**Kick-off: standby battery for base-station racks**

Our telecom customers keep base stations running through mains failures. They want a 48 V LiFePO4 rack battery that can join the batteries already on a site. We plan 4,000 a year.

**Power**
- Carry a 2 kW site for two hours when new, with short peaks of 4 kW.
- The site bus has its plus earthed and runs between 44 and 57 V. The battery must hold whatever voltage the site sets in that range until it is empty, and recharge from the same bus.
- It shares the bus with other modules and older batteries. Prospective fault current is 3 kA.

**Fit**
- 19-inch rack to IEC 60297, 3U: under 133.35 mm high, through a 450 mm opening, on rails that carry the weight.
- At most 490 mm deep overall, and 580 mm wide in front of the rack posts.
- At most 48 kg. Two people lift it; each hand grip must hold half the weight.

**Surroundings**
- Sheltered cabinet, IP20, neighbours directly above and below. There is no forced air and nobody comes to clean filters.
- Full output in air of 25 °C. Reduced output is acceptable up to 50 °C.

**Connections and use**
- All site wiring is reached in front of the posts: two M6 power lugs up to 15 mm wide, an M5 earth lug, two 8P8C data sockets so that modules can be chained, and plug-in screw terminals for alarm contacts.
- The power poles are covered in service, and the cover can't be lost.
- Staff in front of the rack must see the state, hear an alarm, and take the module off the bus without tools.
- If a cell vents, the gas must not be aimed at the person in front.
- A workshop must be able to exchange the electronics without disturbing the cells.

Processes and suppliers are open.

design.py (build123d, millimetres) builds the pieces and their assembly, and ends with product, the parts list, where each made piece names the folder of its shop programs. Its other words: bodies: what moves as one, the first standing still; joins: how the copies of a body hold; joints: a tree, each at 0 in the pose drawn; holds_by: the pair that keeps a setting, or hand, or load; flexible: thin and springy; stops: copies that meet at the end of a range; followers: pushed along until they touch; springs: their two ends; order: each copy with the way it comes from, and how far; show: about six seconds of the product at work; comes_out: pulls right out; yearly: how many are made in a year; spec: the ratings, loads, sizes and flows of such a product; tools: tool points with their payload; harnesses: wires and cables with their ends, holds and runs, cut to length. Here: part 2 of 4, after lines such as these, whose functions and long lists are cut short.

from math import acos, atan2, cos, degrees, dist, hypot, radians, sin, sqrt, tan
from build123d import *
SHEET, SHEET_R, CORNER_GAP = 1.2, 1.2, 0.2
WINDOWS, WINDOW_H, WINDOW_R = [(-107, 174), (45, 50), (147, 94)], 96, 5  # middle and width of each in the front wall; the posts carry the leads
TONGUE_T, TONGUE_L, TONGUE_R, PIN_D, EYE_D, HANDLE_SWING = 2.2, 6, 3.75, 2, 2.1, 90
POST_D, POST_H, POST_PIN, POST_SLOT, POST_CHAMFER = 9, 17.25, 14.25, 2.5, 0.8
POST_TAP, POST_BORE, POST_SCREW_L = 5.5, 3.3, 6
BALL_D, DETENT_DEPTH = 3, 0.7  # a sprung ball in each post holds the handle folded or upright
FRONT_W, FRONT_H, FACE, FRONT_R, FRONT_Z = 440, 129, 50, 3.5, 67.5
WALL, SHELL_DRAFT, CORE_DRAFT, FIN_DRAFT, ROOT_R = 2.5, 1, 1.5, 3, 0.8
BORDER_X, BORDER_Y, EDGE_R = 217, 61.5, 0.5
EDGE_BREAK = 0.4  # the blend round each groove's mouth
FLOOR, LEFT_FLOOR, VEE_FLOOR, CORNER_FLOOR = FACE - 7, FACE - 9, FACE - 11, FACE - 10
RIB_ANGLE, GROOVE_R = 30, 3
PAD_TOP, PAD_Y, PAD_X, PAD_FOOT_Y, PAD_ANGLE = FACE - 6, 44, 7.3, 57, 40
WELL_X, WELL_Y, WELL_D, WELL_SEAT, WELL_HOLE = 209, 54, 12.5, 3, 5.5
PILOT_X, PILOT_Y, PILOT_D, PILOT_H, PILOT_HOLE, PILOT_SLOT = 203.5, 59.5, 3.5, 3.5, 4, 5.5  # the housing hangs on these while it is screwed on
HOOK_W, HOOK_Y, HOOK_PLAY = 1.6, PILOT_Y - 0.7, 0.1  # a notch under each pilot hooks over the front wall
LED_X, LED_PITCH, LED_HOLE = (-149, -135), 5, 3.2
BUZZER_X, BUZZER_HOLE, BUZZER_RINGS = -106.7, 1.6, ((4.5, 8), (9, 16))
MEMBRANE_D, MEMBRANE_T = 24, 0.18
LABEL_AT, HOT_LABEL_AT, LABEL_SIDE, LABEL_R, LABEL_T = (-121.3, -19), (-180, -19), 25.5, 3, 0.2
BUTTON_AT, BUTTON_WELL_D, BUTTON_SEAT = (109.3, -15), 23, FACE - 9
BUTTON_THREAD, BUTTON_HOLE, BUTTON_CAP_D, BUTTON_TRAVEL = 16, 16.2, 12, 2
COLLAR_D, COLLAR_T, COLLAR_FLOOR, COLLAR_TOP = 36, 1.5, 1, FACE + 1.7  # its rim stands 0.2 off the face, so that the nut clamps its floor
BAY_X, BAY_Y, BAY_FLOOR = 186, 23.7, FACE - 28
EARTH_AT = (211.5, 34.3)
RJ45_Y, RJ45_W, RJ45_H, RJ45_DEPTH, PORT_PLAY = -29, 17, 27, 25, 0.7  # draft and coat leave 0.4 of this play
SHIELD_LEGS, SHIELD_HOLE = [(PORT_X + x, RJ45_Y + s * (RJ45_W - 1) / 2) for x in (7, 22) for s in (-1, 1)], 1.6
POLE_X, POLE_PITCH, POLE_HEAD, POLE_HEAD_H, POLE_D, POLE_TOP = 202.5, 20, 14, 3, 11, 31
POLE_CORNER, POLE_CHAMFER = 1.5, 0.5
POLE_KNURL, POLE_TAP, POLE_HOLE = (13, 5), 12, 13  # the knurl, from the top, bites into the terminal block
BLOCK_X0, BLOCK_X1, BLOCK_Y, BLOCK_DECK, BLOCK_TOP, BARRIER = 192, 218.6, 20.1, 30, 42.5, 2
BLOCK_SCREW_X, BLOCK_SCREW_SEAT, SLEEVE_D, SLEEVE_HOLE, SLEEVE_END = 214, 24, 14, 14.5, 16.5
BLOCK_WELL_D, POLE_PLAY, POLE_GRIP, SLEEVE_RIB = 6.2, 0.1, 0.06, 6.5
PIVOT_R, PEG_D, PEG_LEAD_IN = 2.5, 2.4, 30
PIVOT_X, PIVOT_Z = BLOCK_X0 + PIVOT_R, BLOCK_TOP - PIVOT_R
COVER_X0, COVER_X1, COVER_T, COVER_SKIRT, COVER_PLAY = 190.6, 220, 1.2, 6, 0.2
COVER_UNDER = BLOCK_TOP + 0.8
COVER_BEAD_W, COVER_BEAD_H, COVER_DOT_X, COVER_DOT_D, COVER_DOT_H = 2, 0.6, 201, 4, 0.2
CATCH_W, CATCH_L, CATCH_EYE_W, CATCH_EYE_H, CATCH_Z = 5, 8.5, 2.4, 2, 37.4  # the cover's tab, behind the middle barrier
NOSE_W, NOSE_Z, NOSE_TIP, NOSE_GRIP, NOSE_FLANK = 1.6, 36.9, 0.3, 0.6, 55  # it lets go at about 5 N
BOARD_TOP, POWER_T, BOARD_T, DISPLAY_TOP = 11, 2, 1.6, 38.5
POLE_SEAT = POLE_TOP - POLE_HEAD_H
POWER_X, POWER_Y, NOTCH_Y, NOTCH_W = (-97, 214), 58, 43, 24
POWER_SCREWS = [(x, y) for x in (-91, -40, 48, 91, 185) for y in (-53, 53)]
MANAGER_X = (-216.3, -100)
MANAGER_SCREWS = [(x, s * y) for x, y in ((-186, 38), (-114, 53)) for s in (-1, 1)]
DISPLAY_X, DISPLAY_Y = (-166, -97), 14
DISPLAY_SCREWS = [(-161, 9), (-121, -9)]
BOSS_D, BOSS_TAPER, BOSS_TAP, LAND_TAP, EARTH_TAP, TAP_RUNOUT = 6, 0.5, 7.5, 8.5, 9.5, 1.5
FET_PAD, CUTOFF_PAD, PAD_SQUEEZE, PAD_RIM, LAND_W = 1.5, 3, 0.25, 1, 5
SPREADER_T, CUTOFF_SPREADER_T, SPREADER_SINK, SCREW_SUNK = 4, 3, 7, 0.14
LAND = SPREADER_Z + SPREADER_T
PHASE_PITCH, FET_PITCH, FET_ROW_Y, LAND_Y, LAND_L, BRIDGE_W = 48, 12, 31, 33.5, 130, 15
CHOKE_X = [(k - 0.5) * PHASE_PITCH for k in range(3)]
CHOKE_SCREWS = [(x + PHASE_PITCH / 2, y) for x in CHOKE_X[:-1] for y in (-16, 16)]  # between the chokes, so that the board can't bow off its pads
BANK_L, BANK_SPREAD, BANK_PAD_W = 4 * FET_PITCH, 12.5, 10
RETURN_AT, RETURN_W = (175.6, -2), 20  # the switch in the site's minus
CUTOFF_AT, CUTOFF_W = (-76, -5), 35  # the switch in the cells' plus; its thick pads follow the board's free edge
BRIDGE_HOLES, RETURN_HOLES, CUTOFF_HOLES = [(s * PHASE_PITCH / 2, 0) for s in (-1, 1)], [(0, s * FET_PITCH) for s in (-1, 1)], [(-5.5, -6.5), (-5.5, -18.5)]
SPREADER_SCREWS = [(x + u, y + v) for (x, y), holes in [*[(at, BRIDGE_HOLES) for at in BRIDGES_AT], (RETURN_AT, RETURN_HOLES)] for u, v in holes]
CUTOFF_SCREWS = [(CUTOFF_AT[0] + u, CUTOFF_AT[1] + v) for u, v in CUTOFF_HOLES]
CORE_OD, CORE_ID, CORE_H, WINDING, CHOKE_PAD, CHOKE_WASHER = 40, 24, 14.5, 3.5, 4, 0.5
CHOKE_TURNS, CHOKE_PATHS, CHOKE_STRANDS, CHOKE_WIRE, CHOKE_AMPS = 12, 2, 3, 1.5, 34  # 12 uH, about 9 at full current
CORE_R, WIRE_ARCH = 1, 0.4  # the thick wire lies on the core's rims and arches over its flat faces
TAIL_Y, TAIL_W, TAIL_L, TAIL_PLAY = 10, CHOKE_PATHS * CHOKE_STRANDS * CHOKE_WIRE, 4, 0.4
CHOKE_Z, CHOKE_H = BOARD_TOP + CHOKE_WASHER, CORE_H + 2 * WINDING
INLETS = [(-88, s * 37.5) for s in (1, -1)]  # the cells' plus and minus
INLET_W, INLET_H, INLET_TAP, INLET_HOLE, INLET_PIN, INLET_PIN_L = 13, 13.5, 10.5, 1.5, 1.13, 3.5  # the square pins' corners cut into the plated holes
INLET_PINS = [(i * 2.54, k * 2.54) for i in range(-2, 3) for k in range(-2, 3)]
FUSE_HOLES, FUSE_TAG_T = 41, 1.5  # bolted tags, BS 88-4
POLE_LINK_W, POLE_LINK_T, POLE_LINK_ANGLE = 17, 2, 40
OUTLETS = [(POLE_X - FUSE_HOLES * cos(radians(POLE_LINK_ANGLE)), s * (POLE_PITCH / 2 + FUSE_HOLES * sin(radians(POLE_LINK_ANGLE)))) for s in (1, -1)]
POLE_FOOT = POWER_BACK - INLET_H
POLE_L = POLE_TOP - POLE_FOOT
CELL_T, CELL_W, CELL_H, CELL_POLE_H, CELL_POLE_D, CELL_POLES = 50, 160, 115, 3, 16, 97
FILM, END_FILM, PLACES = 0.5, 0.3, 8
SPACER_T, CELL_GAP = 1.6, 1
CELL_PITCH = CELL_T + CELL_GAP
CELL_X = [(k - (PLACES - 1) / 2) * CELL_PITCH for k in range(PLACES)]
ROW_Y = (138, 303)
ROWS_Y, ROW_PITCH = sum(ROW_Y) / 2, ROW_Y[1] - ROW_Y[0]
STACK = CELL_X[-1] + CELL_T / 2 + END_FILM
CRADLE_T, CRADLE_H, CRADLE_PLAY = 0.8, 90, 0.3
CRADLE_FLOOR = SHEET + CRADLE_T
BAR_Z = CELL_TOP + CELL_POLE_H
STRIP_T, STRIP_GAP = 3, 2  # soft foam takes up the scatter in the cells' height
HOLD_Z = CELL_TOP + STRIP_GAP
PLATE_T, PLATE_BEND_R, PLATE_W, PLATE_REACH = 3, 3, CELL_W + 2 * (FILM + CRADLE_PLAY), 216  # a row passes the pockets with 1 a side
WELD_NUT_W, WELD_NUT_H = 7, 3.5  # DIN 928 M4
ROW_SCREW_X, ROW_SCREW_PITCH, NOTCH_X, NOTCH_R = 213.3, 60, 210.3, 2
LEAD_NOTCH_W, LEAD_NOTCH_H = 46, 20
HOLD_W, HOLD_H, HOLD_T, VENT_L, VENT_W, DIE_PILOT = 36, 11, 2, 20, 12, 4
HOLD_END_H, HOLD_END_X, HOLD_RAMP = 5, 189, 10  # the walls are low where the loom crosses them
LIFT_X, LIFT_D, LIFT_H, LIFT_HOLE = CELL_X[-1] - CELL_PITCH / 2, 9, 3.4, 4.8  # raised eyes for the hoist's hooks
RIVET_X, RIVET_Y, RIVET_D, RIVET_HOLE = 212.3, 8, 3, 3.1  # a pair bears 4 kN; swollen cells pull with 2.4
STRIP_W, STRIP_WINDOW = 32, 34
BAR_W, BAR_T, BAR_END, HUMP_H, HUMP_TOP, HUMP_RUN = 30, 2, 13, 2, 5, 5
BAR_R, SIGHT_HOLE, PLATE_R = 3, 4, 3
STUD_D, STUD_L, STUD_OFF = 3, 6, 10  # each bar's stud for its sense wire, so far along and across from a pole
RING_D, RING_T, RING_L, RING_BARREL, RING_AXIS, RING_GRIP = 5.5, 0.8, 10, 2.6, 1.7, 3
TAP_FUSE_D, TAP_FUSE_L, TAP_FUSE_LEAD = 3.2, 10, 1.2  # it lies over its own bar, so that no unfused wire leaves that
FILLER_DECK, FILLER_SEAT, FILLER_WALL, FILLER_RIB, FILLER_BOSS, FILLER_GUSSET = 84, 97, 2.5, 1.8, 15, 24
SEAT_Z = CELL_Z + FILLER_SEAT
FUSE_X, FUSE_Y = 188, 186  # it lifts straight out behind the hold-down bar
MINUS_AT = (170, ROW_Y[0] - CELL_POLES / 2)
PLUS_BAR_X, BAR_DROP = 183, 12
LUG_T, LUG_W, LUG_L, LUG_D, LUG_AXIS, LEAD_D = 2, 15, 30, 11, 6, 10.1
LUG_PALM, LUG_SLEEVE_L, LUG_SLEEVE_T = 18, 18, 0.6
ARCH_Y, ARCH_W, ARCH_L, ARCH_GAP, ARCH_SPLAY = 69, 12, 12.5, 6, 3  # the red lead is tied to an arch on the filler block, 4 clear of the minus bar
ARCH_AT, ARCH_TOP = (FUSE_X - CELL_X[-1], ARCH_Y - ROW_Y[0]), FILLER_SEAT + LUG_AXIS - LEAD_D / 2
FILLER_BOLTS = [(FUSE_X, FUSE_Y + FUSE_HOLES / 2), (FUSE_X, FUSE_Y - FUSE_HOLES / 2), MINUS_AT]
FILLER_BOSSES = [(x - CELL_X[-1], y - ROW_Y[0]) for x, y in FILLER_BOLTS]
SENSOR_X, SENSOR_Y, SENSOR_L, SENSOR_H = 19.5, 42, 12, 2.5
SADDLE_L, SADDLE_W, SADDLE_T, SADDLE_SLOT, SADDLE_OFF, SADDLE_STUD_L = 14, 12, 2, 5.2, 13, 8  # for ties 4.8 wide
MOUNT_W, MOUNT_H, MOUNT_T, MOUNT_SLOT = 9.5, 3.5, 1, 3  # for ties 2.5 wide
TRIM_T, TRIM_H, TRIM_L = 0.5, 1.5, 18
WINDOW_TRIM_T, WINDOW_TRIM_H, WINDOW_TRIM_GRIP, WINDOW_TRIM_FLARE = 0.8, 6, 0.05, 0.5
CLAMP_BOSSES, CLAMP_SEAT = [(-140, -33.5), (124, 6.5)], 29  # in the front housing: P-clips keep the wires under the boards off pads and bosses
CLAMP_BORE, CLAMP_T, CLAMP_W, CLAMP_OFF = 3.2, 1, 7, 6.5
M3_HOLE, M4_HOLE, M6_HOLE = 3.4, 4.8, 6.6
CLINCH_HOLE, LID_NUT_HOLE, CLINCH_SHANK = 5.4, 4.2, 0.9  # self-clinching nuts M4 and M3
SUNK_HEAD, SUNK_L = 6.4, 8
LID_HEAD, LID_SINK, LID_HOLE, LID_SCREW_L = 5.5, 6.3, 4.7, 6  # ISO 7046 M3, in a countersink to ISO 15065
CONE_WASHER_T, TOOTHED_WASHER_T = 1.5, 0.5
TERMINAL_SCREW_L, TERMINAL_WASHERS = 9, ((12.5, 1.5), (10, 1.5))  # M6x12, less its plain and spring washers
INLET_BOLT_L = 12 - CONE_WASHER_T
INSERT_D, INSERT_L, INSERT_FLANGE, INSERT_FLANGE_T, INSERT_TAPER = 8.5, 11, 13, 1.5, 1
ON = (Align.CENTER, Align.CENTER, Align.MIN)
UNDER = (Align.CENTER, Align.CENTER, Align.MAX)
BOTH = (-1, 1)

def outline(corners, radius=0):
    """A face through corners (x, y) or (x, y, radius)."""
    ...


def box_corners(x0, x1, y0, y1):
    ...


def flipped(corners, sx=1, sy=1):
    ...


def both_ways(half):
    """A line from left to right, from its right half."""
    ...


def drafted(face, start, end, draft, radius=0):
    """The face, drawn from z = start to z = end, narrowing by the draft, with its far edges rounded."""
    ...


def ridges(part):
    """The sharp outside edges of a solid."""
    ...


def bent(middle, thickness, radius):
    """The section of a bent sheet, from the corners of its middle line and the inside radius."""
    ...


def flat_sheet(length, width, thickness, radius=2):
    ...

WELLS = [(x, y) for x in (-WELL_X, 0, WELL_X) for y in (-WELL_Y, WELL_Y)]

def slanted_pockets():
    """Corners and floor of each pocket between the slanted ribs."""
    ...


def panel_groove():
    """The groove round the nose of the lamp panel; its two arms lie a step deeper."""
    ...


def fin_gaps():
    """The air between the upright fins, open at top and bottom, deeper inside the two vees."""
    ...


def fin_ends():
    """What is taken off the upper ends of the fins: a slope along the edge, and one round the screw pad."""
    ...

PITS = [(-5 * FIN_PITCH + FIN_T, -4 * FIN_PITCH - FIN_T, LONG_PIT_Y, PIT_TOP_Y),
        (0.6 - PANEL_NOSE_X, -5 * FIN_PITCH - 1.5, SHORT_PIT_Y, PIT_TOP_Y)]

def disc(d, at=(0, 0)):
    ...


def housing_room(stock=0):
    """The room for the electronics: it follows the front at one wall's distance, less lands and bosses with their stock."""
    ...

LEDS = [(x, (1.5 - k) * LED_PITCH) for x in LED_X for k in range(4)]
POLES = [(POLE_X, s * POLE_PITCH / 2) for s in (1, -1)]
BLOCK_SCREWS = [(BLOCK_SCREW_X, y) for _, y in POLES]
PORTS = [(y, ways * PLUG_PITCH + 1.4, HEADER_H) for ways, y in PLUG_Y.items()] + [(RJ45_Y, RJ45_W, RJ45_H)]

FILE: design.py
def housing_outside():
    """The front housing as a full block, with all that shows of it."""
    x, y = FRONT_W / 2, FRONT_H / 2
    pad_top = BORDER_Y - 0.5
    pad_pocket = [(PAD_X - 0.7, PAD_Y + 2), (PAD_X - 0.7 + (pad_top - PAD_Y - 2) / tan(radians(PAD_ANGLE)), pad_top)]
    with BuildPart() as casting:
        add(drafted(outline(box_corners(-x, x, -y, y), FRONT_R), 0, FACE, SHELL_DRAFT))
        add(fin_gaps(), mode=Mode.SUBTRACT)
        with PolarLocations(0, 2):
            add(fin_ends(), mode=Mode.SUBTRACT)
            add(drafted(outline(pad_pocket + flipped(pad_pocket, -1)[::-1], 2), PAD_TOP, VEE_FLOOR, FIN_DRAFT, ROOT_R), mode=Mode.SUBTRACT)
        add([drafted(outline(corners, GROOVE_R), FACE, floor, FIN_DRAFT, ROOT_R) for corners, floor in slanted_pockets()], mode=Mode.SUBTRACT)
        add(panel_groove(), mode=Mode.SUBTRACT)
        add(drafted(outline(box_corners(BAY_X, x + 9, -BAY_Y, BAY_Y), 2.5), FACE, BAY_FLOOR, 2, ROOT_R), mode=Mode.SUBTRACT)
        fronts = lambda: casting.faces().filter_by(Plane.XY).group_by(Axis.Z)[-1]
        fillet([edge for front in fronts() for edge in front.outer_wire().edges()], EDGE_R)
        chamfer([edge for front in fronts() for mouth in front.inner_wires() for edge in mouth.edges()], EDGE_BREAK)
        add(drafted(disc(BUTTON_WELL_D, BUTTON_AT), FACE, BUTTON_SEAT, FIN_DRAFT, ROOT_R), mode=Mode.SUBTRACT)
        fillet(casting.edges(Select.LAST).sort_by(Axis.Z)[-1], EDGE_R)
        # The pits core out a land
        add([drafted(outline(box_corners(*pit), 1.2), FLOOR, LAND + WALL, CORE_DRAFT + 0.3) for pit in PITS], mode=Mode.SUBTRACT)
        add([drafted(disc(WELL_D, at), CORNER_FLOOR + 1, WELL_SEAT, CORE_DRAFT, EDGE_R) for at in WELLS], mode=Mode.SUBTRACT)
    return casting.part


def housing_pilots():
    return [drafted(disc(PILOT_D, (sx * PILOT_X, PILOT_Y)), 0, -PILOT_H, 2 * FIN_DRAFT) for sx in BOTH]


def port_windows():
    """The socket windows in the left wall, which a slide forms."""
    with BuildPart() as windows:
        with BuildSketch(Plane.YZ.offset(-FRONT_W / 2)):
            for y, width, height in PORTS:
                with Locations((y, BOARD_TOP + height / 2)):
                    RectangleRounded(width + 2 * PORT_PLAY, height + 2 * PORT_PLAY, 0.8)
        extrude(amount=2 * WALL, taper=FIN_DRAFT)
    return windows.part


def make_front_housing():
    with BuildPart() as housing:
        add([housing_outside(), *housing_pilots()])
        add([housing_room(), port_windows()], mode=Mode.SUBTRACT)
        with Locations((0, HOOK_Y, 0)):
            Box(FRONT_W, PILOT_D, HOOK_W, align=(Align.CENTER, Align.MAX, Align.MAX), mode=Mode.SUBTRACT)
        with BuildSketch(Plane.XY.offset(FACE)):
            with Locations(*LEDS):
                Circle(LED_HOLE / 2)
            with Locations((BUZZER_X, 0)):
                Circle(BUZZER_HOLE / 2)
                for radius, count in BUZZER_RINGS:
                    with PolarLocations(radius, count):
                        Circle(BUZZER_HOLE / 2)
            with Locations(BUTTON_AT):
                Circle(BUTTON_HOLE / 2)
            with Locations(*WELLS):
                Circle(WELL_HOLE / 2)
            with Locations(*POLES):
                Circle(SLEEVE_HOLE / 2)
            with Locations(*BLOCK_SCREWS):  # tapped M3
                Circle(3 / 2)
        extrude(amount=-FACE, mode=Mode.SUBTRACT)
        with Locations((*EARTH_AT, CORNER_FLOOR)):  # tapped M5
            Cylinder(5 / 2, EARTH_TAP, align=UNDER, mode=Mode.SUBTRACT)
            Cylinder(4.2 / 2, EARTH_TAP + TAP_RUNOUT, align=UNDER, mode=Mode.SUBTRACT)
        for places, seat, depth in ((POWER_SCREWS + CHOKE_SCREWS + MANAGER_SCREWS, BOARD_TOP, BOSS_TAP), (DISPLAY_SCREWS, DISPLAY_TOP, BOSS_TAP),
                                    (SPREADER_SCREWS + CUTOFF_SCREWS, LAND, LAND_TAP), (CLAMP_BOSSES, CLAMP_SEAT, BOSS_TAP)):
            with Locations(*[(*at, seat) for at in places]):  # tapped M3
                Cylinder(3 / 2, depth, align=ON, mode=Mode.SUBTRACT)
                Cylinder(2.5 / 2, depth + TAP_RUNOUT, align=ON, mode=Mode.SUBTRACT)
    return housing.part


def make_warning_label():
    with BuildPart() as label:
        with BuildSketch() as sketch:
            RegularPolygon(LABEL_SIDE / 3**0.5, 3, rotation=90)
            fillet(sketch.vertices(), LABEL_R)
        extrude(amount=LABEL_T)
    return label.part


def make_hot_surface_label():
    """The same triangle, printed with the hot-surface sign."""
    return make_warning_label()


def make_buzzer_membrane():
    """It lies behind the buzzer's holes and keeps vent gas from the person in front."""
    with BuildPart() as membrane:
        Cylinder(MEMBRANE_D / 2, MEMBRANE_T, align=ON)
    return membrane.part


def make_button_collar():
    """It lines the button's well and keeps the finger off the hot casting. z = 0 lies on the well's floor."""
    r, bore, top = BUTTON_WELL_D / 2, BUTTON_HOLE / 2, COLLAR_TOP - BUTTON_SEAT
    outside = [(bore, 0), (r - 1.6, 0), (r - 0.7, 0.9), (r - 0.4, top - COLLAR_T), (COLLAR_D / 2, top - COLLAR_T), (COLLAR_D / 2, top, 1)]
    inside = [(r - 1.8, top, 0.5), (r - 2, COLLAR_FLOOR), (bore, COLLAR_FLOOR)]
    with BuildPart() as collar:
        revolve(Plane.XZ * outline(outside + inside), Axis.Z)
    return collar.part


# ======================================================================== Power terminal


def make_terminal_block():
    """A deck with three barriers and a back wall. Its two sleeves lead the poles through the housing."""
    with BuildPart() as block:
        side = [(BLOCK_X0, BAY_FLOOR), (BLOCK_X1, BAY_FLOOR), (BLOCK_X1 - 0.4, BLOCK_TOP, 0.5), (BLOCK_X0 + 0.25, BLOCK_TOP, PIVOT_R)]
        extrude(Plane.XZ * outline(side), BLOCK_Y, both=True)
        for px, py in POLES:
            near, far = sorted((py / abs(py) * BARRIER / 2, py / abs(py) * (BLOCK_Y - BARRIER)))
            add(drafted(outline(box_corners(BLOCK_X0 + BARRIER + 0.25, BLOCK_X1 + 5, near, far), ROOT_R), BLOCK_TOP, BLOCK_DECK, 0.7, EDGE_R), mode=Mode.SUBTRACT)
            add(drafted(disc(SLEEVE_D, (px, py)), BAY_FLOOR, SLEEVE_END, 1))
            # The square seat keeps the pole from turning
            half = POLE_HEAD / 2 + POLE_PLAY
            add(drafted(outline(box_corners(px - half, px + half, py - half, py + half), POLE_CORNER), BLOCK_DECK + EDGE_R, POLE_SEAT, 1), mode=Mode.SUBTRACT)
            add(drafted(disc(BLOCK_WELL_D, (BLOCK_SCREW_X, py)), BLOCK_DECK, BLOCK_SCREW_SEAT, 1), mode=Mode.SUBTRACT)
        # The deck is cored from behind, between sleeves, screw wells and walls
        with BuildSketch(mode=Mode.PRIVATE) as cores:
            add(outline(box_corners(BLOCK_X0 + BARRIER, BLOCK_X1 - BARRIER, BARRIER - BLOCK_Y, BLOCK_Y - BARRIER)))
            with Locations(*POLES):
                Circle(SLEEVE_D / 2, mode=Mode.SUBTRACT)
            with Locations(*[(POLE_X, s * (BLOCK_Y - BARRIER)) for s in BOTH]):
                Rectangle(SLEEVE_RIB, 2 * BARRIER, mode=Mode.SUBTRACT)
            with Locations(*BLOCK_SCREWS):
                Rectangle(BLOCK_SCREW_X - POLE_X + BARRIER, BLOCK_WELL_D + 1.5 * BARRIER, mode=Mode.SUBTRACT)
        with BuildPart(mode=Mode.SUBTRACT) as coring:
            add([drafted(core, BAY_FLOOR, BLOCK_DECK - BARRIER, 1) for core in cores.faces()])
            behind_seat = box_corners(BLOCK_X0, POLE_X + POLE_HEAD / 2 + BARRIER, BARRIER / 2, BLOCK_Y)
            add([drafted(outline(flipped(behind_seat, sy=s), BARRIER), BLOCK_DECK, POLE_SEAT - BARRIER, 1) for s in BOTH], mode=Mode.SUBTRACT)
            fillet([edge for core in coring.solids() for edge in ridges(core) if edge.center().Z > BAY_FLOOR + EDGE_R], EDGE_R)
        with BuildSketch():
            with Locations(*POLES):
                Circle((POLE_D - POLE_GRIP) / 2)
            with Locations(*BLOCK_SCREWS):
                Circle(M3_HOLE / 2)
        extrude(amount=BLOCK_DECK, mode=Mode.SUBTRACT)
        # Pegs on which the cover swings, bevelled so that its skirts spring over them
        tip, crown = BLOCK_Y + COVER_T, PIVOT_Z + PEG_D / 2
        bevel = [(BLOCK_Y + COVER_PLAY, crown), (tip, crown), (tip, crown - (COVER_T - COVER_PLAY) / tan(radians(PEG_LEAD_IN)))]
        for s in BOTH:
            with Locations(Pos(PIVOT_X, s * BLOCK_Y, PIVOT_Z) * Rot(-90 * s, 0, 0)):
                Cylinder(PEG_D / 2, COVER_T, align=ON)
            extrude(Plane.YZ.offset(PIVOT_X) * outline(flipped(bevel, s)), PEG_D, both=True, mode=Mode.SUBTRACT)
        # The nose on the middle barrier that holds the cover shut
        root, point = BLOCK_X1 - 0.5, COVER_X1 - COVER_T + NOSE_GRIP
        under, over = ((point - root) / tan(radians(angle)) for angle in (NOSE_FLANK, PEG_LEAD_IN))
        nose = [(root, NOSE_Z - under), (point, NOSE_Z), (point, NOSE_Z + NOSE_TIP), (root, NOSE_Z + NOSE_TIP + over)]
        extrude(Plane.XZ * outline(nose), NOSE_W / 2, both=True)
    return block.part


COVER_Y, COVER_HEM = BLOCK_Y + COVER_PLAY, COVER_UNDER - COVER_SKIRT
COVER_HALF = [(COVER_Y, COVER_UNDER, 0.4), (COVER_Y + 0.1, COVER_HEM), (COVER_Y + COVER_T + 0.2, COVER_HEM), (COVER_Y + COVER_T + 0.1, COVER_UNDER + COVER_T, 1)]
CATCH_BACK = [(COVER_X1 - COVER_T - 0.1, COVER_UNDER), (COVER_X1 - COVER_T, COVER_UNDER - CATCH_L)]


def make_terminal_cover():
    """Its one catch lies at the middle of the free edge, where the finger lifts, so that the plate doesn't bow."""
    top = COVER_UNDER + COVER_T
    with BuildPart() as cover:
        extrude(Plane.YZ.offset(COVER_X0) * outline(COVER_HALF + flipped(COVER_HALF, -1)[::-1]), COVER_X1 - COVER_X0, dir=(1, 0, 0))
        with BuildSketch(Plane.XZ):
            with Locations((PIVOT_X, PIVOT_Z)):
                Circle((PEG_D + COVER_PLAY) / 2)
        extrude(amount=BAY_Y, both=True, mode=Mode.SUBTRACT)
        # A bead along the free edge, and a round pad between the poles
        add(drafted(outline(box_corners(COVER_X1 - COVER_BEAD_W, COVER_X1, -BLOCK_Y, BLOCK_Y)), top, top + COVER_BEAD_H, 20))
        add(drafted(disc(COVER_DOT_D, (COVER_DOT_X, 0)), top, top + COVER_DOT_H, 20))
        extrude(Plane.XZ * outline(CATCH_BACK + [(COVER_X1, z) for _, z in CATCH_BACK[::-1]]), CATCH_W / 2, both=True)
        with Locations((COVER_X1, 0, CATCH_Z)):
            Box(3 * COVER_T, CATCH_EYE_W, CATCH_EYE_H, mode=Mode.SUBTRACT)
    return cover.part


def make_pole():
    """A square head on a knurled stem, tapped M6 at both ends: the site's lug on the head, the link or fuse under the stem."""
    with BuildPart() as pole:
        Cylinder(POLE_D / 2, POLE_L, align=ON)  # the knurl is left plain
        chamfer(pole.edges().sort_by(Axis.Z)[0], POLE_CHAMFER)
        with BuildSketch(Plane.XY.offset(POLE_L)):
            RectangleRounded(POLE_HEAD, POLE_HEAD, POLE_CORNER)
        extrude(amount=-POLE_HEAD_H)
        with Locations(Pos(0, 0, POLE_L), Rot(180, 0, 0)):
            Hole(6 / 2, POLE_TAP)
            Hole(5 / 2, POLE_TAP + TAP_RUNOUT)
    return pole.part


def make_pole_link():
    """Soft copper, which takes up what the pole and its terminal differ in height."""
    with BuildPart() as link:
        with BuildSketch():
            SlotCenterToCenter(FUSE_HOLES, POLE_LINK_W)
            with GridLocations(FUSE_HOLES, 0, 2, 1):
                Circle(M6_HOLE / 2, mode=Mode.SUBTRACT)
        extrude(amount=POLE_LINK_T)
    return link.part


# ======================================================================== Boards and chokes


def make_power_board():
    """Its top, with the small parts, faces the cells; chokes and cans hang under it, into the front housing."""
    (x0, x1), corner = POWER_X, WELL_X - NOTCH_W / 2
    half = [(x1, NOTCH_Y), (corner, NOTCH_Y), (corner, POWER_Y), (NOTCH_W / 2, POWER_Y), (NOTCH_W / 2, NOTCH_Y),
            (-NOTCH_W / 2, NOTCH_Y), (-NOTCH_W / 2, POWER_Y), (x0, POWER_Y)]
    with BuildPart() as board:
        extrude(outline(half + flipped(half, sy=-1)[::-1], 2), POWER_T)
        with Locations(*POWER_SCREWS, *CHOKE_SCREWS):
            Hole(M3_HOLE / 2)
        with Locations(*POLES):
            Hole(POLE_HOLE / 2)
        with Locations(*INLETS, *OUTLETS), Locations(*INLET_PINS):
            Hole(INLET_HOLE / 2)
        with BuildSketch():
            with Locations(*[(x, s * TAIL_Y) for x in CHOKE_X for s in BOTH]):
                SlotOverall(TAIL_W + TAIL_PLAY, CHOKE_WIRE + TAIL_PLAY)
        extrude(amount=POWER_T, mode=Mode.SUBTRACT)
    return board.part


def make_management_board():
    (x0, x1), corner = MANAGER_X, NOTCH_W / 2 - WELL_X
    half = [(x1, POWER_Y), (corner, POWER_Y), (corner, NOTCH_Y), (x0, NOTCH_Y)]
    with BuildPart() as board:
        extrude(outline(half + flipped(half, sy=-1)[::-1], 2), BOARD_T)
        with Locations(*MANAGER_SCREWS):
            Hole(M3_HOLE / 2)
        with Locations(*SHIELD_LEGS):
            Hole(SHIELD_HOLE / 2)
    return board.part


def make_display_board():
    with BuildPart() as board:
        extrude(outline(box_corners(*DISPLAY_X, -DISPLAY_Y, DISPLAY_Y), 2), BOARD_T)
        with Locations(*DISPLAY_SCREWS):
            Hole(M3_HOLE / 2)
    return board.part


def ring_section(grow, arch=0):
    return Plane.XZ * outline(box_corners(CORE_ID / 2 - grow, CORE_OD / 2 + grow, WINDING - grow - arch, WINDING + CORE_H + grow + arch), CORE_R + grow + arch)


def make_choke_core():
    with BuildPart() as core:
        revolve(ring_section(0), Axis.Z)
    return core.part


def make_choke_winding():
    """The room that the turns fill: two halves in parallel, whose wire ends are tinned together into two flat tails."""
    with BuildPart() as winding:
        revolve(ring_section(WINDING), Axis.Z)
        with BuildSketch(Plane.XY.offset(-TAIL_L)):
            with Locations(*[(0, s * TAIL_Y) for s in BOTH]):
                SlotOverall(TAIL_W, CHOKE_WIRE)
        extrude(amount=TAIL_L + WINDING)
        revolve(ring_section(0, WIRE_ARCH), Axis.Z, mode=Mode.SUBTRACT)
        with PolarLocations(CORE_OD / 2, 2, 90):  # gaps between the halves
            with Locations((0, 0, CHOKE_H / 2)):
                Box(3 * WINDING, 2, CORE_H - 3, mode=Mode.SUBTRACT)
    return winding.part


def make_choke_washer():
    """It keeps the winding off the board's copper."""
    return sleeve(CORE_OD + 2 * WINDING, CORE_ID + 1, 0, CHOKE_WASHER)


def spreader(length, width, thickness, holes):
    """A length of flat bar. z = 0 faces the board, and the screws' heads lie under it."""
    with BuildPart() as bar:
        Box(length, width, thickness, align=ON)
        with Locations(*[Pos(at) * Rot(180, 0, 0) for at in holes]):
            CounterSinkHole(M3_HOLE / 2, SPREADER_SINK / 2, thickness, 90)
    return bar.part


BRIDGE_SPREADER = (LAND_L, BRIDGE_W, SPREADER_T, BRIDGE_HOLES)
RETURN_SPREADER = (RETURN_W, BANK_L, SPREADER_T, RETURN_HOLES)
CUTOFF_SPREADER = (CUTOFF_W, BANK_L, CUTOFF_SPREADER_T, CUTOFF_HOLES)


def make_bridge_spreader():
    return spreader(*BRIDGE_SPREADER)

def make_return_spreader():
    return spreader(*RETURN_SPREADER)


def make_cutoff_spreader():
    return spreader(*CUTOFF_SPREADER)


def make_bridge_thermal_pad():
    return flat_sheet(LAND_L + 2 * PAD_RIM, BRIDGE_W + 2 * PAD_RIM, FET_PAD)


def make_return_thermal_pad():
    return flat_sheet(RETURN_W + 2 * PAD_RIM, BANK_L + 2 * PAD_RIM, FET_PAD)


def make_cutoff_thermal_pad():
    """One lies under the drains of each bank."""
    return flat_sheet(BANK_PAD_W, BANK_L, CUTOFF_PAD)


def make_choke_thermal_pad():
    with BuildPart() as pad:
        Cylinder(CORE_OD / 2, CHOKE_PAD, align=ON)
    return pad.part


# ======================================================================== Cell block


def make_cell():
    """Its plus pole lies toward +y."""
    with BuildPart() as cell:
        with BuildSketch():
            RectangleRounded(CELL_T, CELL_W, 3)
        extrude(amount=CELL_H)
        with Locations(*[(0, s * CELL_POLES / 2, CELL_H) for s in BOTH]):
            Cylinder(CELL_POLE_D / 2 + 2.5, CELL_POLE_H / 2, align=ON)
            Cylinder(CELL_POLE_D / 2, CELL_POLE_H, align=ON)
        with BuildSketch(Plane.XY.offset(CELL_H)):  # burst vent
            SlotOverall(VENT_L, VENT_W, rotation=90)
        extrude(amount=-0.8, mode=Mode.SUBTRACT)
    return cell.part


def make_cell_spacer():
    """It presses the whole face, and gives as the cells swell."""
    return flat_sheet(CELL_W, CELL_H, SPACER_T)


def make_end_liner():
    """It keeps the outer cells off the earthed end plates."""
    return flat_sheet(CELL_W, CELL_H, END_FILM)


def arch_opening():
    """The way for the red lead's tie, from the filler block's open side through the arch."""
    (x, y), top, foot = ARCH_AT, ARCH_TOP - FILLER_WALL, FILLER_DECK - 1
    side = both_ways([(ARCH_GAP / 2, top, 1.5), (ARCH_GAP / 2 + (top - foot) * tan(radians(ARCH_SPLAY)), foot)])
    with BuildPart() as opening:
        add(Pos(0, y) * (Plane.YZ * drafted(outline(side), CELL_T / 2, x - ARCH_W, 0.5)))
        split(bisect_by=Plane((x - ARCH_W / 2 - 1, y, foot), z_dir=(1, 0, -tan(radians(ARCH_SPLAY)))))
    return opening.part


def make_filler_block():
    """It takes the sixteenth place and the clamping force, and carries the fuse, the minus bolt and the red lead's tie."""
    x0, x1, y = -CELL_T / 2, CELL_T / 2, CELL_W / 2
    cols, rows = 5, 3
    step_y, step_z = (CELL_W - 2 * FILLER_WALL + FILLER_RIB) / cols, (FILLER_DECK - 2 * FILLER_WALL + FILLER_RIB) / rows
    with BuildPart() as filler:
        add(Plane.YZ * drafted(outline(box_corners(-y, y, 0, FILLER_DECK), 3), x0, x1, 0.5))
        # A wall backs the upper part of the next cell; its gussets stand over the ribs, but for the one under the minus bar
        with BuildPart():
            with Locations(*[(x0, (i - cols / 2) * step_y) for i in range(2, cols)]):
                add(drafted(outline(box_corners(0, FILLER_GUSSET, -FILLER_WALL / 2, FILLER_WALL / 2), 1), FILLER_DECK - 1, CELL_H - 1, 0.5))
            slope = [(x0, CELL_H - 1), (x0 + FILLER_GUSSET, FILLER_DECK + FILLER_WALL), (x0 + FILLER_GUSSET, CELL_H - 1)]
            extrude(Plane.XZ * outline(slope), y, both=True, mode=Mode.SUBTRACT)
            add(drafted(outline(box_corners(x0 - FILLER_WALL, x0 + FILLER_WALL + 0.3, 4 - y, y - 4)), FILLER_DECK - 1, CELL_H - 1, 1))
            split(bisect_by=Plane.YZ.offset(x0))
        w, h = (step_y - FILLER_RIB) / 2, (step_z - FILLER_RIB) / 2
        pocket = Plane.YZ * drafted(outline(box_corners(-w, w, -h, h), 1.5), x1, x0 + FILLER_WALL, 0.5, ROOT_R)
        with Locations(*[(0, (i - (cols - 1) / 2) * step_y, FILLER_DECK / 2 + (k - (rows - 1) / 2) * step_z) for i in range(cols) for k in range(rows)]):
            add(pocket, mode=Mode.SUBTRACT)
        add([drafted(disc(FILLER_BOSS, at), FILLER_DECK - 1, FILLER_SEAT - INSERT_FLANGE_T, 1) for at in FILLER_BOSSES])
        add([drafted(disc(INSERT_D, at), FILLER_SEAT - INSERT_FLANGE_T, FILLER_DECK, INSERT_TAPER) for at in FILLER_BOSSES], mode=Mode.SUBTRACT)
        with BuildPart():
            add(Pos(ARCH_AT) * drafted(outline(box_corners(-ARCH_W / 2, ARCH_W / 2, -ARCH_L / 2, ARCH_L / 2), 1.5), FILLER_DECK - 0.7, ARCH_TOP, ARCH_SPLAY, EDGE_R))
            add(arch_opening(), mode=Mode.SUBTRACT)
        roots = filler.edges().filter_by_position(Axis.Z, FILLER_DECK - 1, FILLER_DECK).filter_by(lambda edge: edge.is_interior)
        fillet(roots, ROOT_R)
    return filler.part


PLATE_LINE = [(STACK + PLATE_T / 2, CRADLE_FLOOR), (STACK + PLATE_T / 2, HOLD_Z - PLATE_T / 2), (PLATE_REACH, HOLD_Z - PLATE_T / 2)]


def screw_notch(y=0):
    """Corners of the open slot round a row screw, which takes up the scatter in the tray's width."""
    r = M4_HOLE / 2
    return [(PLATE_REACH, y - r), (NOTCH_X, y - r, NOTCH_R), (NOTCH_X, y + r, NOTCH_R), (PLATE_REACH, y + r)]


def make_end_plate():
    """The right plate of a row, about the row's middle."""
    with BuildPart() as plate:
        extrude(Plane.XZ * bent(PLATE_LINE, PLATE_T, PLATE_BEND_R), PLATE_W / 2, both=True)
        fillet(plate.edges().filter_by(Axis.X).group_by(Axis.Z)[0] + plate.edges().filter_by(Axis.Z).group_by(Axis.X)[-1], PLATE_R)
        extrude([Pos(0, 0, HOLD_Z - PLATE_T) * outline(screw_notch(k * ROW_SCREW_PITCH)) for k in (-1, 0, 1)], PLATE_T, mode=Mode.SUBTRACT)
        with Locations(*[(RIVET_X, s * RIVET_Y, HOLD_Z) for s in BOTH]):
            Hole(RIVET_HOLE / 2)
    return plate.part


CRADLE_LINE = both_ways([((PLATE_W + CRADLE_T) / 2, CRADLE_T / 2), ((PLATE_W + CRADLE_T) / 2, CRADLE_H)])


def make_cradle():
    """With the end plates it is welded into a box, which sets the row's length whatever the cells measure."""
    with BuildPart() as cradle:
        extrude(Plane.YZ * bent(CRADLE_LINE, CRADLE_T, CRADLE_T), STACK + PLATE_T, both=True)
    return cradle.part


def make_side_liner():
    """The notch lets the main leads out over the filler block."""
    x, y = STACK - LEAD_NOTCH_W, CELL_H / 2
    with BuildPart() as liner:
        extrude(outline([(-STACK, FILM - y), (STACK, FILM - y), (STACK, y - LEAD_NOTCH_H), (x, y - LEAD_NOTCH_H), (x, y), (-STACK, y)], 2), FILM)
    return liner.part


def make_floor_liner():
    return flat_sheet(2 * STACK, CELL_W, FILM)


def make_top_liner():
    """It stays on the bars when the lid is off, and leaves only the vents and the filler block with its bolts open."""
    x, y, bay_x, bay_y = STACK + PLATE_T, (ROW_PITCH + CELL_W) / 2, MINUS_AT[0] - 8, FILLER_BOLTS[0][1] + 8 - ROWS_Y
    with BuildPart() as liner:
        with BuildSketch():
            add(outline([(-x, -y), (bay_x, -y), (bay_x, bay_y), (x, bay_y), (x, y), (-x, y)], 2))
            with Locations(*[(at, row - ROWS_Y) for row in ROW_Y for at in CELL_X if at < bay_x or row > ROWS_Y]):
                RectangleRounded(STRIP_WINDOW, VENT_L + 2, 3, mode=Mode.SUBTRACT)
        extrude(amount=FILM)
    return liner.part


HOLD_LINE = both_ways([((HOLD_W - HOLD_T) / 2, HOLD_T / 2), ((HOLD_W - HOLD_T) / 2, HOLD_H)])


def make_hold_down_bar():
    """A channel that ties the end plates, holds the cells down and leaves their vents free. The row is lifted by its two eyes."""
    low_end = [(HOLD_END_X - HOLD_RAMP, HOLD_H), (HOLD_END_X, HOLD_END_H), (PLATE_REACH, HOLD_END_H), (PLATE_REACH, HOLD_H)]
    with BuildPart() as bar:
        extrude(Plane.YZ * bent(HOLD_LINE, HOLD_T, HOLD_T), PLATE_REACH, both=True)
        for sx in BOTH:
            extrude(Plane.XZ * outline(flipped(low_end, sx)), HOLD_W, both=True, mode=Mode.SUBTRACT)
        with GridLocations(2 * LIFT_X, 0, 2, 1):
            for z, mode in ((HOLD_T, Mode.ADD), (0, Mode.SUBTRACT)):
                with Locations((0, 0, z)):
                    Cone(LIFT_D / 2 + LIFT_H, LIFT_D / 2, LIFT_H, align=ON, mode=mode)
            Hole(LIFT_HOLE / 2)
        with BuildSketch():
            Circle(DIE_PILOT / 2)
            with GridLocations(2 * RIVET_X, 2 * RIVET_Y, 2, 2):
                Circle(RIVET_HOLE / 2)
            with Locations(*[(x, 0) for x in CELL_X]):
                SlotOverall(VENT_L, VENT_W, rotation=90)
            add([outline(flipped(screw_notch(), sx)) for sx in BOTH])
        extrude(amount=HOLD_T, mode=Mode.SUBTRACT)
    return bar.part


def make_hold_down_strip():
    with BuildPart() as strip:
        with BuildSketch():
            RectangleRounded(2 * STACK - 2, STRIP_W, 2)
            with Locations(*[(x, 0) for x in CELL_X]):
                RectangleRounded(STRIP_WINDOW, VENT_L + 2, 3, mode=Mode.SUBTRACT)
        extrude(amount=STRIP_T)
    return strip.part


def humped_line(span):
    z = BAR_T / 2
    return both_ways([(HUMP_TOP / 2, z + HUMP_H), (HUMP_TOP / 2 + HUMP_RUN, z), (span / 2 + BAR_END, z)])


def humped_stud(span):
    return (span / 2 - STUD_OFF, STUD_OFF)


def humped_bar(span):
    """A bar over two poles. The hump gives when the cells swell; the holes let the welder see the poles."""
    with BuildPart() as bar:
        extrude(Plane.XZ * bent(humped_line(span), BAR_T, BAR_T), BAR_W / 2, both=True)
        fillet(bar.edges().filter_by(Axis.Z), BAR_R)
        with Locations(*[(s * span / 2, 0) for s in BOTH]):
            Hole(SIGHT_HOLE / 2)
        with Locations(humped_stud(span)):
            Hole(STUD_D / 2)
    return bar.part


def make_busbar():
    return humped_bar(CELL_PITCH)


def make_row_link():
    return humped_bar(ROW_PITCH - CELL_POLES)


def stepped_line(reach):
    high, low = BAR_T / 2, SEAT_Z - BAR_Z + BAR_T / 2
    return [(-BAR_END, high), (reach - BAR_DROP, high), (reach - BAR_DROP, low), (reach + 9, low)]


def end_stud(pole_y):
    return (STUD_OFF, pole_y + (STUD_OFF if pole_y < 0 else -STUD_OFF))


def end_bar(reach, pole_y, bolt_y):
    """From a pole at x = 0 down to a bolt on the filler block, where its plated end is clamped to tinned copper with 5 N m."""
    with BuildPart() as bar:
        extrude(Plane.XZ * bent(stepped_line(reach), BAR_T, BAR_T), BAR_W / 2, both=True)
        upright = bar.edges().filter_by(Axis.Z).group_by(Axis.X)
        fillet(upright[0] + upright[-1], BAR_R)
        with Locations((0, pole_y)):
            Hole(SIGHT_HOLE / 2)
        with Locations(end_stud(pole_y)):
            Hole(STUD_D / 2)
        with Locations((reach, bolt_y)):
            Hole(M6_HOLE / 2)
    return bar.part


PLUS_POLE_Y = ROW_Y[1] - CELL_POLES / 2
PLUS_BAR = (PLUS_POLE_Y - FILLER_BOLTS[0][1], CELL_X[-1] - PLUS_BAR_X, FUSE_X - PLUS_BAR_X)
MINUS_BAR = (MINUS_AT[0] - CELL_X[-2], 0, 0)


def make_plus_bar():
    return end_bar(*PLUS_BAR)


def make_minus_bar():
    return end_bar(*MINUS_BAR)


# ======================================================================== Bought parts


def cross_recess(top, size):
    with BuildPart() as recess:
        with BuildSketch():
            Rectangle(size, size / 4.5)
            Rectangle(size / 4.5, size)
        extrude(amount=size / 2)
        Cone(size / 7, size / 2.05, size / 2, align=ON, mode=Mode.INTERSECT)
    return Pos(0, 0, top - size / 2) * recess.part


def pan_screw(d, length, head_d, head_h, washers=()):
    """washers: diameter and thickness of each captive one, from the work up."""
    with BuildPart() as screw:
        Cylinder(d / 2, length, align=UNDER)
        chamfer(screw.edges().sort_by(Axis.Z)[0], 0.12 * d)
        z = 0
        for across, high in (*washers, (head_d, head_h)):
            with Locations((0, 0, z)):
                Cylinder(across / 2, high, align=ON)
            z += high
        fillet(screw.edges().sort_by(Axis.Z)[-1], 0.55 * head_h)
        add(cross_recess(z, d), mode=Mode.SUBTRACT)
    return screw.part


def make_board_screw():
    return pan_screw(3, 8, 5.6, 2.4)


def make_case_screw():
    return pan_screw(4, 8, 8, 3.1)


def make_row_screw():
    return pan_screw(4, 10, 8, 3.1)


def make_pole_screw():
    return pan_screw(6, TERMINAL_SCREW_L, 10.5, 3.9, TERMINAL_WASHERS)


def make_inlet_bolt():
    """A hexagon head on a captive conical washer."""
    with BuildPart() as bolt:
        Cylinder(6 / 2, INLET_BOLT_L, align=UNDER)
        chamfer(bolt.edges().sort_by(Axis.Z)[0], 0.7)
        Cylinder(12.5 / 2, CONE_WASHER_T, align=ON)
        with BuildSketch(bolt.faces().sort_by(Axis.Z)[-1]):
            RegularPolygon(10 / 2, 6, major_radius=False)
        extrude(amount=4)
    return bolt.part


def make_earth_screw():
    return pan_screw(5, 8, 9, 3.3, ((11, 1), (8.5, 1.3)))


def countersunk_screw(length):
    cone = (SUNK_HEAD - 4) / 2
    with BuildPart() as screw:
        Cylinder(2, length, align=UNDER)
        chamfer(screw.edges().sort_by(Axis.Z)[0], 0.4)
        Cone(2, SUNK_HEAD / 2, cone, align=UNDER)
        add(cross_recess(0, 3.6), mode=Mode.SUBTRACT)
    return screw.part


def make_ear_screw():
    return countersunk_screw(SUNK_L)


def make_post_screw():
    return countersunk_screw(POST_SCREW_L)


def make_spreader_screw():
    head = SPREADER_SINK - 2 * SCREW_SUNK
    with BuildPart() as screw:
        Cylinder(3 / 2, 10, align=UNDER)
        chamfer(screw.edges().sort_by(Axis.Z)[0], 0.3)
        Cone(3 / 2, head / 2, (head - 3) / 2, align=UNDER)
        with BuildSketch():
            RegularPolygon(1, 6, major_radius=False)
        extrude(amount=-1.3, mode=Mode.SUBTRACT)
    return screw.part


def make_lid_screw():
    cone = (LID_SINK - 3) / 2
    with BuildPart() as screw:
        Cone(3 / 2, LID_SINK / 2, cone, align=UNDER)
        Cylinder(LID_HEAD / 2, cone, align=UNDER, mode=Mode.INTERSECT)
        Cylinder(3 / 2, LID_SCREW_L, align=UNDER)
        chamfer(screw.edges().sort_by(Axis.Z)[0], 0.3)
        add(cross_recess(0, 3.2), mode=Mode.SUBTRACT)
    return screw.part


def make_fuse_bolt():
    with BuildPart() as bolt:
        Cylinder(3, 14, align=UNDER)
        Cylinder(5, 6, align=ON)
        chamfer([bolt.edges().sort_by(Axis.Z)[k] for k in (0, -1)], 0.5)
        with BuildSketch(Plane.XY.offset(6)):
            RegularPolygon(2.5, 6, major_radius=False)
        extrude(amount=-3.3, mode=Mode.SUBTRACT)
    return bolt.part


def sleeve(outer, bore, z0, z1):
    with BuildPart() as ring:
        with BuildSketch(Plane.XY.offset(z0)):
            Circle(outer / 2)
            Circle(bore / 2, mode=Mode.SUBTRACT)
        extrude(amount=z1 - z0)
    return ring.part


def make_conical_washer():
    return sleeve(14, 6.4, 0, CONE_WASHER_T)


def make_toothed_washer():
    """It locks its screw and bites through the coat, so that case, end plates and hold-down bars are bonded to the earth screw."""
    return sleeve(8, 4.3, 0, TOOTHED_WASHER_T)


def make_insert():
    """Bar, fuse and lug are clamped on its flange, so that no plastic can creep out of the joint. Its knurl is melted into the boss."""
    with BuildPart() as insert:
        Cylinder(INSERT_FLANGE / 2, INSERT_FLANGE_T, align=UNDER)
        add(drafted(disc(INSERT_D), -INSERT_FLANGE_T, -INSERT_L, INSERT_TAPER, EDGE_R))
        Hole(6 / 2)
    return insert.part


def clinch_nut(d, shank_d, body_d, body_h):
    with BuildPart() as nut:
        Cylinder(body_d / 2, body_h, align=ON)
        Cylinder(shank_d / 2, CLINCH_SHANK, align=UNDER)
        Hole(d / 2)
        chamfer(nut.edges().group_by(Axis.Z)[0].sort_by(SortBy.RADIUS)[0], 0.3)
    return nut.part


def make_clinch_nut():
    return clinch_nut(4, CLINCH_HOLE, 7.9, 2)


def make_lid_nut():
    return clinch_nut(3, LID_NUT_HOLE, 6.3, 1.5)


def make_weld_nut():
    with BuildPart() as nut:
        add(flat_sheet(WELD_NUT_W, WELD_NUT_W, WELD_NUT_H, 1))
        Hole(4 / 2)
    return nut.part


def solid_rivet(d, grip):
    head, high = 0.875 * d, 0.6 * d
    with BuildPart() as rivet:
        with BuildSketch(Plane.XZ):
            with BuildLine():
                Polyline((head, 0), (d / 2, 0), (d / 2, -grip), (head, -grip))
                ThreePointArc((head, -grip), (d / 2, -grip - 0.75 * high), (0, -grip - high))
                Line((0, -grip - high), (0, high))
                ThreePointArc((0, high), (d / 2, 0.75 * high), (head, 0))
            make_face()
        revolve(axis=Axis.Z)
    return rivet.part


def make_handle_rivet():
    return solid_rivet(PIN_D, POST_D)


def make_row_rivet():
    return solid_rivet(RIVET_D, HOLD_T + PLATE_T)


def make_detent_ball():
    with BuildPart() as ball:
        Sphere(BALL_D / 2)
    return ball.part


def make_fuse():
    """A ceramic barrel on copper tags, as one solid."""
    with BuildPart() as fuse:
        add(flat_sheet(12.7, 56, FUSE_TAG_T))
        with Locations((0, 0, 8.75)):
            Cylinder(8.75, 26, rotation=(90, 0, 0))
        with Locations(*[(0, s * FUSE_HOLES / 2) for s in BOTH]):
            Hole(7 / 2)
    return fuse.part


def make_lug():
    """A tube lug for 35 mm2 and M6, as crimped: the strands fill its bore of 8.2. The lead leaves toward +x."""
    side = [(-7, LUG_W / 2, 4), (14, LUG_W / 2), (LUG_PALM, 3)]
    with BuildPart() as lug:
        extrude(outline(side + flipped(side, sy=-1)[::-1]), LUG_T)
        with BuildSketch(Plane.YZ.offset(14)):
            with Locations((0, LUG_AXIS)):
                Circle(LUG_D / 2)
        extrude(amount=LUG_L - 14)
        Hole(6.4 / 2)
    return lug.part


def make_lug_sleeve():
    """Shrunk over a lug's barrel and the end of its lead."""
    inside = [(LUG_PALM, LUG_D / 2), (LUG_L, LUG_D / 2), (LUG_L + 2, LEAD_D / 2), (LUG_PALM + LUG_SLEEVE_L, LEAD_D / 2)]
    with BuildPart() as tube:
        revolve(outline(inside + [(x, r + LUG_SLEEVE_T) for x, r in inside[::-1]]), Axis.X)
    return tube.part


def clinch_stud(length):
    """Its ribbed head lies flush inside the sheet."""
    with BuildPart() as stud:
        Cylinder(STUD_D / 2, length, align=ON)
        chamfer(stud.edges().sort_by(Axis.Z)[-1], 0.35)
    return stud.part


def make_sense_stud():
    return clinch_stud(STUD_L)


def make_saddle_stud():
    return clinch_stud(SADDLE_STUD_L)


def make_ring_terminal():
    """Its barrel points to -y."""
    with BuildPart() as terminal:
        with BuildSketch():
            Circle(RING_D / 2)
            Rectangle(RING_BARREL - 0.6, RING_L - 3, align=(Align.CENTER, Align.MAX))
            Circle(3.2 / 2, mode=Mode.SUBTRACT)
        extrude(amount=RING_T)
        with Locations(Pos(0, -RING_L, RING_AXIS) * Rot(90, 0, 0)):
            Cylinder(RING_BARREL / 2, RING_L / 2, align=UNDER)
            Hole(TAP_FUSE_LEAD / 2, RING_GRIP)
    return terminal.part


def make_tap_fuse():
    """One lead is crimped in the ring terminal; the sense wire is spliced to the other, under the sleeve."""
    with BuildPart() as fuse:
        Cylinder(TAP_FUSE_D / 2, TAP_FUSE_L, align=ON)
        fillet(fuse.edges().filter_by(GeomType.CIRCLE), 0.6)
        Cylinder(TAP_FUSE_LEAD / 2, RING_GRIP, align=UNDER)
    return fuse.part


def make_sense_nut():
    with BuildPart() as nut:
        Cylinder(6 / 2, TOOTHED_WASHER_T, align=ON)
        with BuildSketch(Plane.XY.offset(TOOTHED_WASHER_T)):
            RegularPolygon(5.5 / 2, 6, major_radius=False)
        extrude(amount=2.4)
        Hole(STUD_D / 2)
    return nut.part


def make_inlet_terminal():
    with BuildPart() as terminal:
        add(flat_sheet(INLET_W, INLET_W, INLET_H, 0.5))
        with Locations(*INLET_PINS):
            Box(INLET_PIN, INLET_PIN, INLET_PIN_L, align=UNDER)
        chamfer(terminal.edges().group_by(Axis.Z)[0], 0.3)
        with Locations((0, 0, INLET_H)):
            Cylinder(6 / 2, INLET_TAP, align=UNDER, mode=Mode.SUBTRACT)
    return terminal.part


def make_thermistor():
    with BuildPart() as sensor:
        Box(5, SENSOR_L, SENSOR_H, align=ON)
        fillet(sensor.edges().group_by(Axis.Z)[-1], 1)
    return sensor.part


def make_edge_trim():
    """z = 0 is the edge that it covers."""
    with BuildPart() as trim:
        outer, inner, foot = HOLD_T / 2 + TRIM_T, HOLD_T / 2, TRIM_T - TRIM_H
        half = [(inner, 0), (inner, foot), (outer, foot), (outer, TRIM_T, TRIM_T)]
        extrude(Plane.YZ * outline(both_ways(half)), TRIM_L / 2, both=True)
    return trim.part


def make_window_trim():
    """The main leads bend round it while the front is offered up. Its sprung lips grip the sheet, whose edge is at z = 0."""
    with BuildPart() as trim:
        outer, inner, foot = SHEET / 2 + WINDOW_TRIM_T, SHEET / 2, WINDOW_TRIM_T - WINDOW_TRIM_H
        lip = [(inner - WINDOW_TRIM_GRIP, foot + 2 * WINDOW_TRIM_FLARE), (inner + WINDOW_TRIM_FLARE, foot)]
        half = [(inner + WINDOW_TRIM_GRIP, 0), *lip, (outer, foot), (outer, WINDOW_TRIM_T, WINDOW_TRIM_T)]
        extrude(Plane.YZ * outline(both_ways(half)), WINDOW_H / 2 - WINDOW_R, both=True)
    return trim.part


def make_tie_mount():
    """The wires lie on its bridge, along x."""
    with BuildPart() as mount:
        add(flat_sheet(MOUNT_W, MOUNT_W, MOUNT_T, 1))
        with BuildSketch(Plane.XZ):
            with Locations((0, MOUNT_H / 2)):
                Rectangle(MOUNT_SLOT + 2 * MOUNT_T, MOUNT_H)
                Rectangle(MOUNT_SLOT, MOUNT_H - 2 * MOUNT_T, mode=Mode.SUBTRACT)
        extrude(amount=MOUNT_SLOT / 2, both=True)
    return mount.part


CLAMP_AXIS = CLAMP_T + CLAMP_BORE / 2


def make_loom_clamp():
    """A P-clip, drawn shut, about its screw. The wires run along x."""
    with BuildPart() as clamp:
        half = CLAMP_W / 2
        extrude(outline(both_ways([(half, CLAMP_OFF), (half, -half, 2)])), 2 * CLAMP_T)
        with Locations(Pos(0, CLAMP_OFF, CLAMP_AXIS) * Rot(0, 90, 0)):
            Cylinder(CLAMP_AXIS, CLAMP_W)
            Hole(CLAMP_BORE / 2)
        Hole(M3_HOLE / 2)
    return clamp.part


SADDLE_AXIS = LUG_AXIS - POLE_FOOT - SHEET


def make_lead_saddle():
    """It holds a main lead, which runs along x, in line with its lug and 4 off the windows' edges. The origin is its stud."""
    with BuildPart() as saddle:
        extrude(outline(both_ways([(SADDLE_L / 2, SADDLE_OFF), (SADDLE_L / 2, -SADDLE_W / 2, 4)])), SADDLE_T)
        with Locations((0, SADDLE_OFF)):
            Box(SADDLE_L, SADDLE_W, SADDLE_AXIS - LEAD_D / 4, align=ON)
            Box(SADDLE_SLOT, SADDLE_W + 2 * SADDLE_T, SADDLE_T, align=ON, mode=Mode.SUBTRACT)
        with Locations(Pos(0, SADDLE_OFF, SADDLE_AXIS) * Rot(0, 90, 0)):
            Hole(LEAD_D / 2)
        Hole(M3_HOLE / 2)
    return saddle.part


BEZEL_H, BUTTON_L, BUTTON_TAG_L, BUTTON_TAG_PITCH = 3.5, 19, 5, 6


def make_button_body():
    """z = 0 lies on the collar's floor."""
    with BuildPart() as body:
        Cylinder(18.5 / 2, BEZEL_H, align=ON)
        fillet(body.edges().sort_by(Axis.Z)[-1], 1.5)
        Cylinder(BUTTON_THREAD / 2, 11, align=UNDER)
        Cylinder(13 / 2, BUTTON_L, align=UNDER)
        with Locations(*[(0, s * BUTTON_TAG_PITCH / 2, -BUTTON_L) for s in BOTH]):
            Box(2.8, 0.6, BUTTON_TAG_L, align=UNDER)
        with Locations((0, 0, -BUTTON_TRAVEL - 4)):
            Cylinder(BUTTON_CAP_D / 2 + 0.1, BUTTON_L, align=ON, mode=Mode.SUBTRACT)
    return body.part


def make_button_cap():
    r = BUTTON_CAP_D / 2
    with BuildPart() as cap:
        with BuildSketch(Plane.XZ):
            with BuildLine():
                Polyline((0, 8), (0, -4), (r, -4), (r, 6.8))
                TangentArc((0, 8), (r, 6.8), tangent=(1, 0))
            make_face()
        revolve(axis=Axis.Z)
        fillet(cap.edges().filter_by(Plane.XY).sort_by(Axis.Z)[-1], 1.5)
    return cap.part
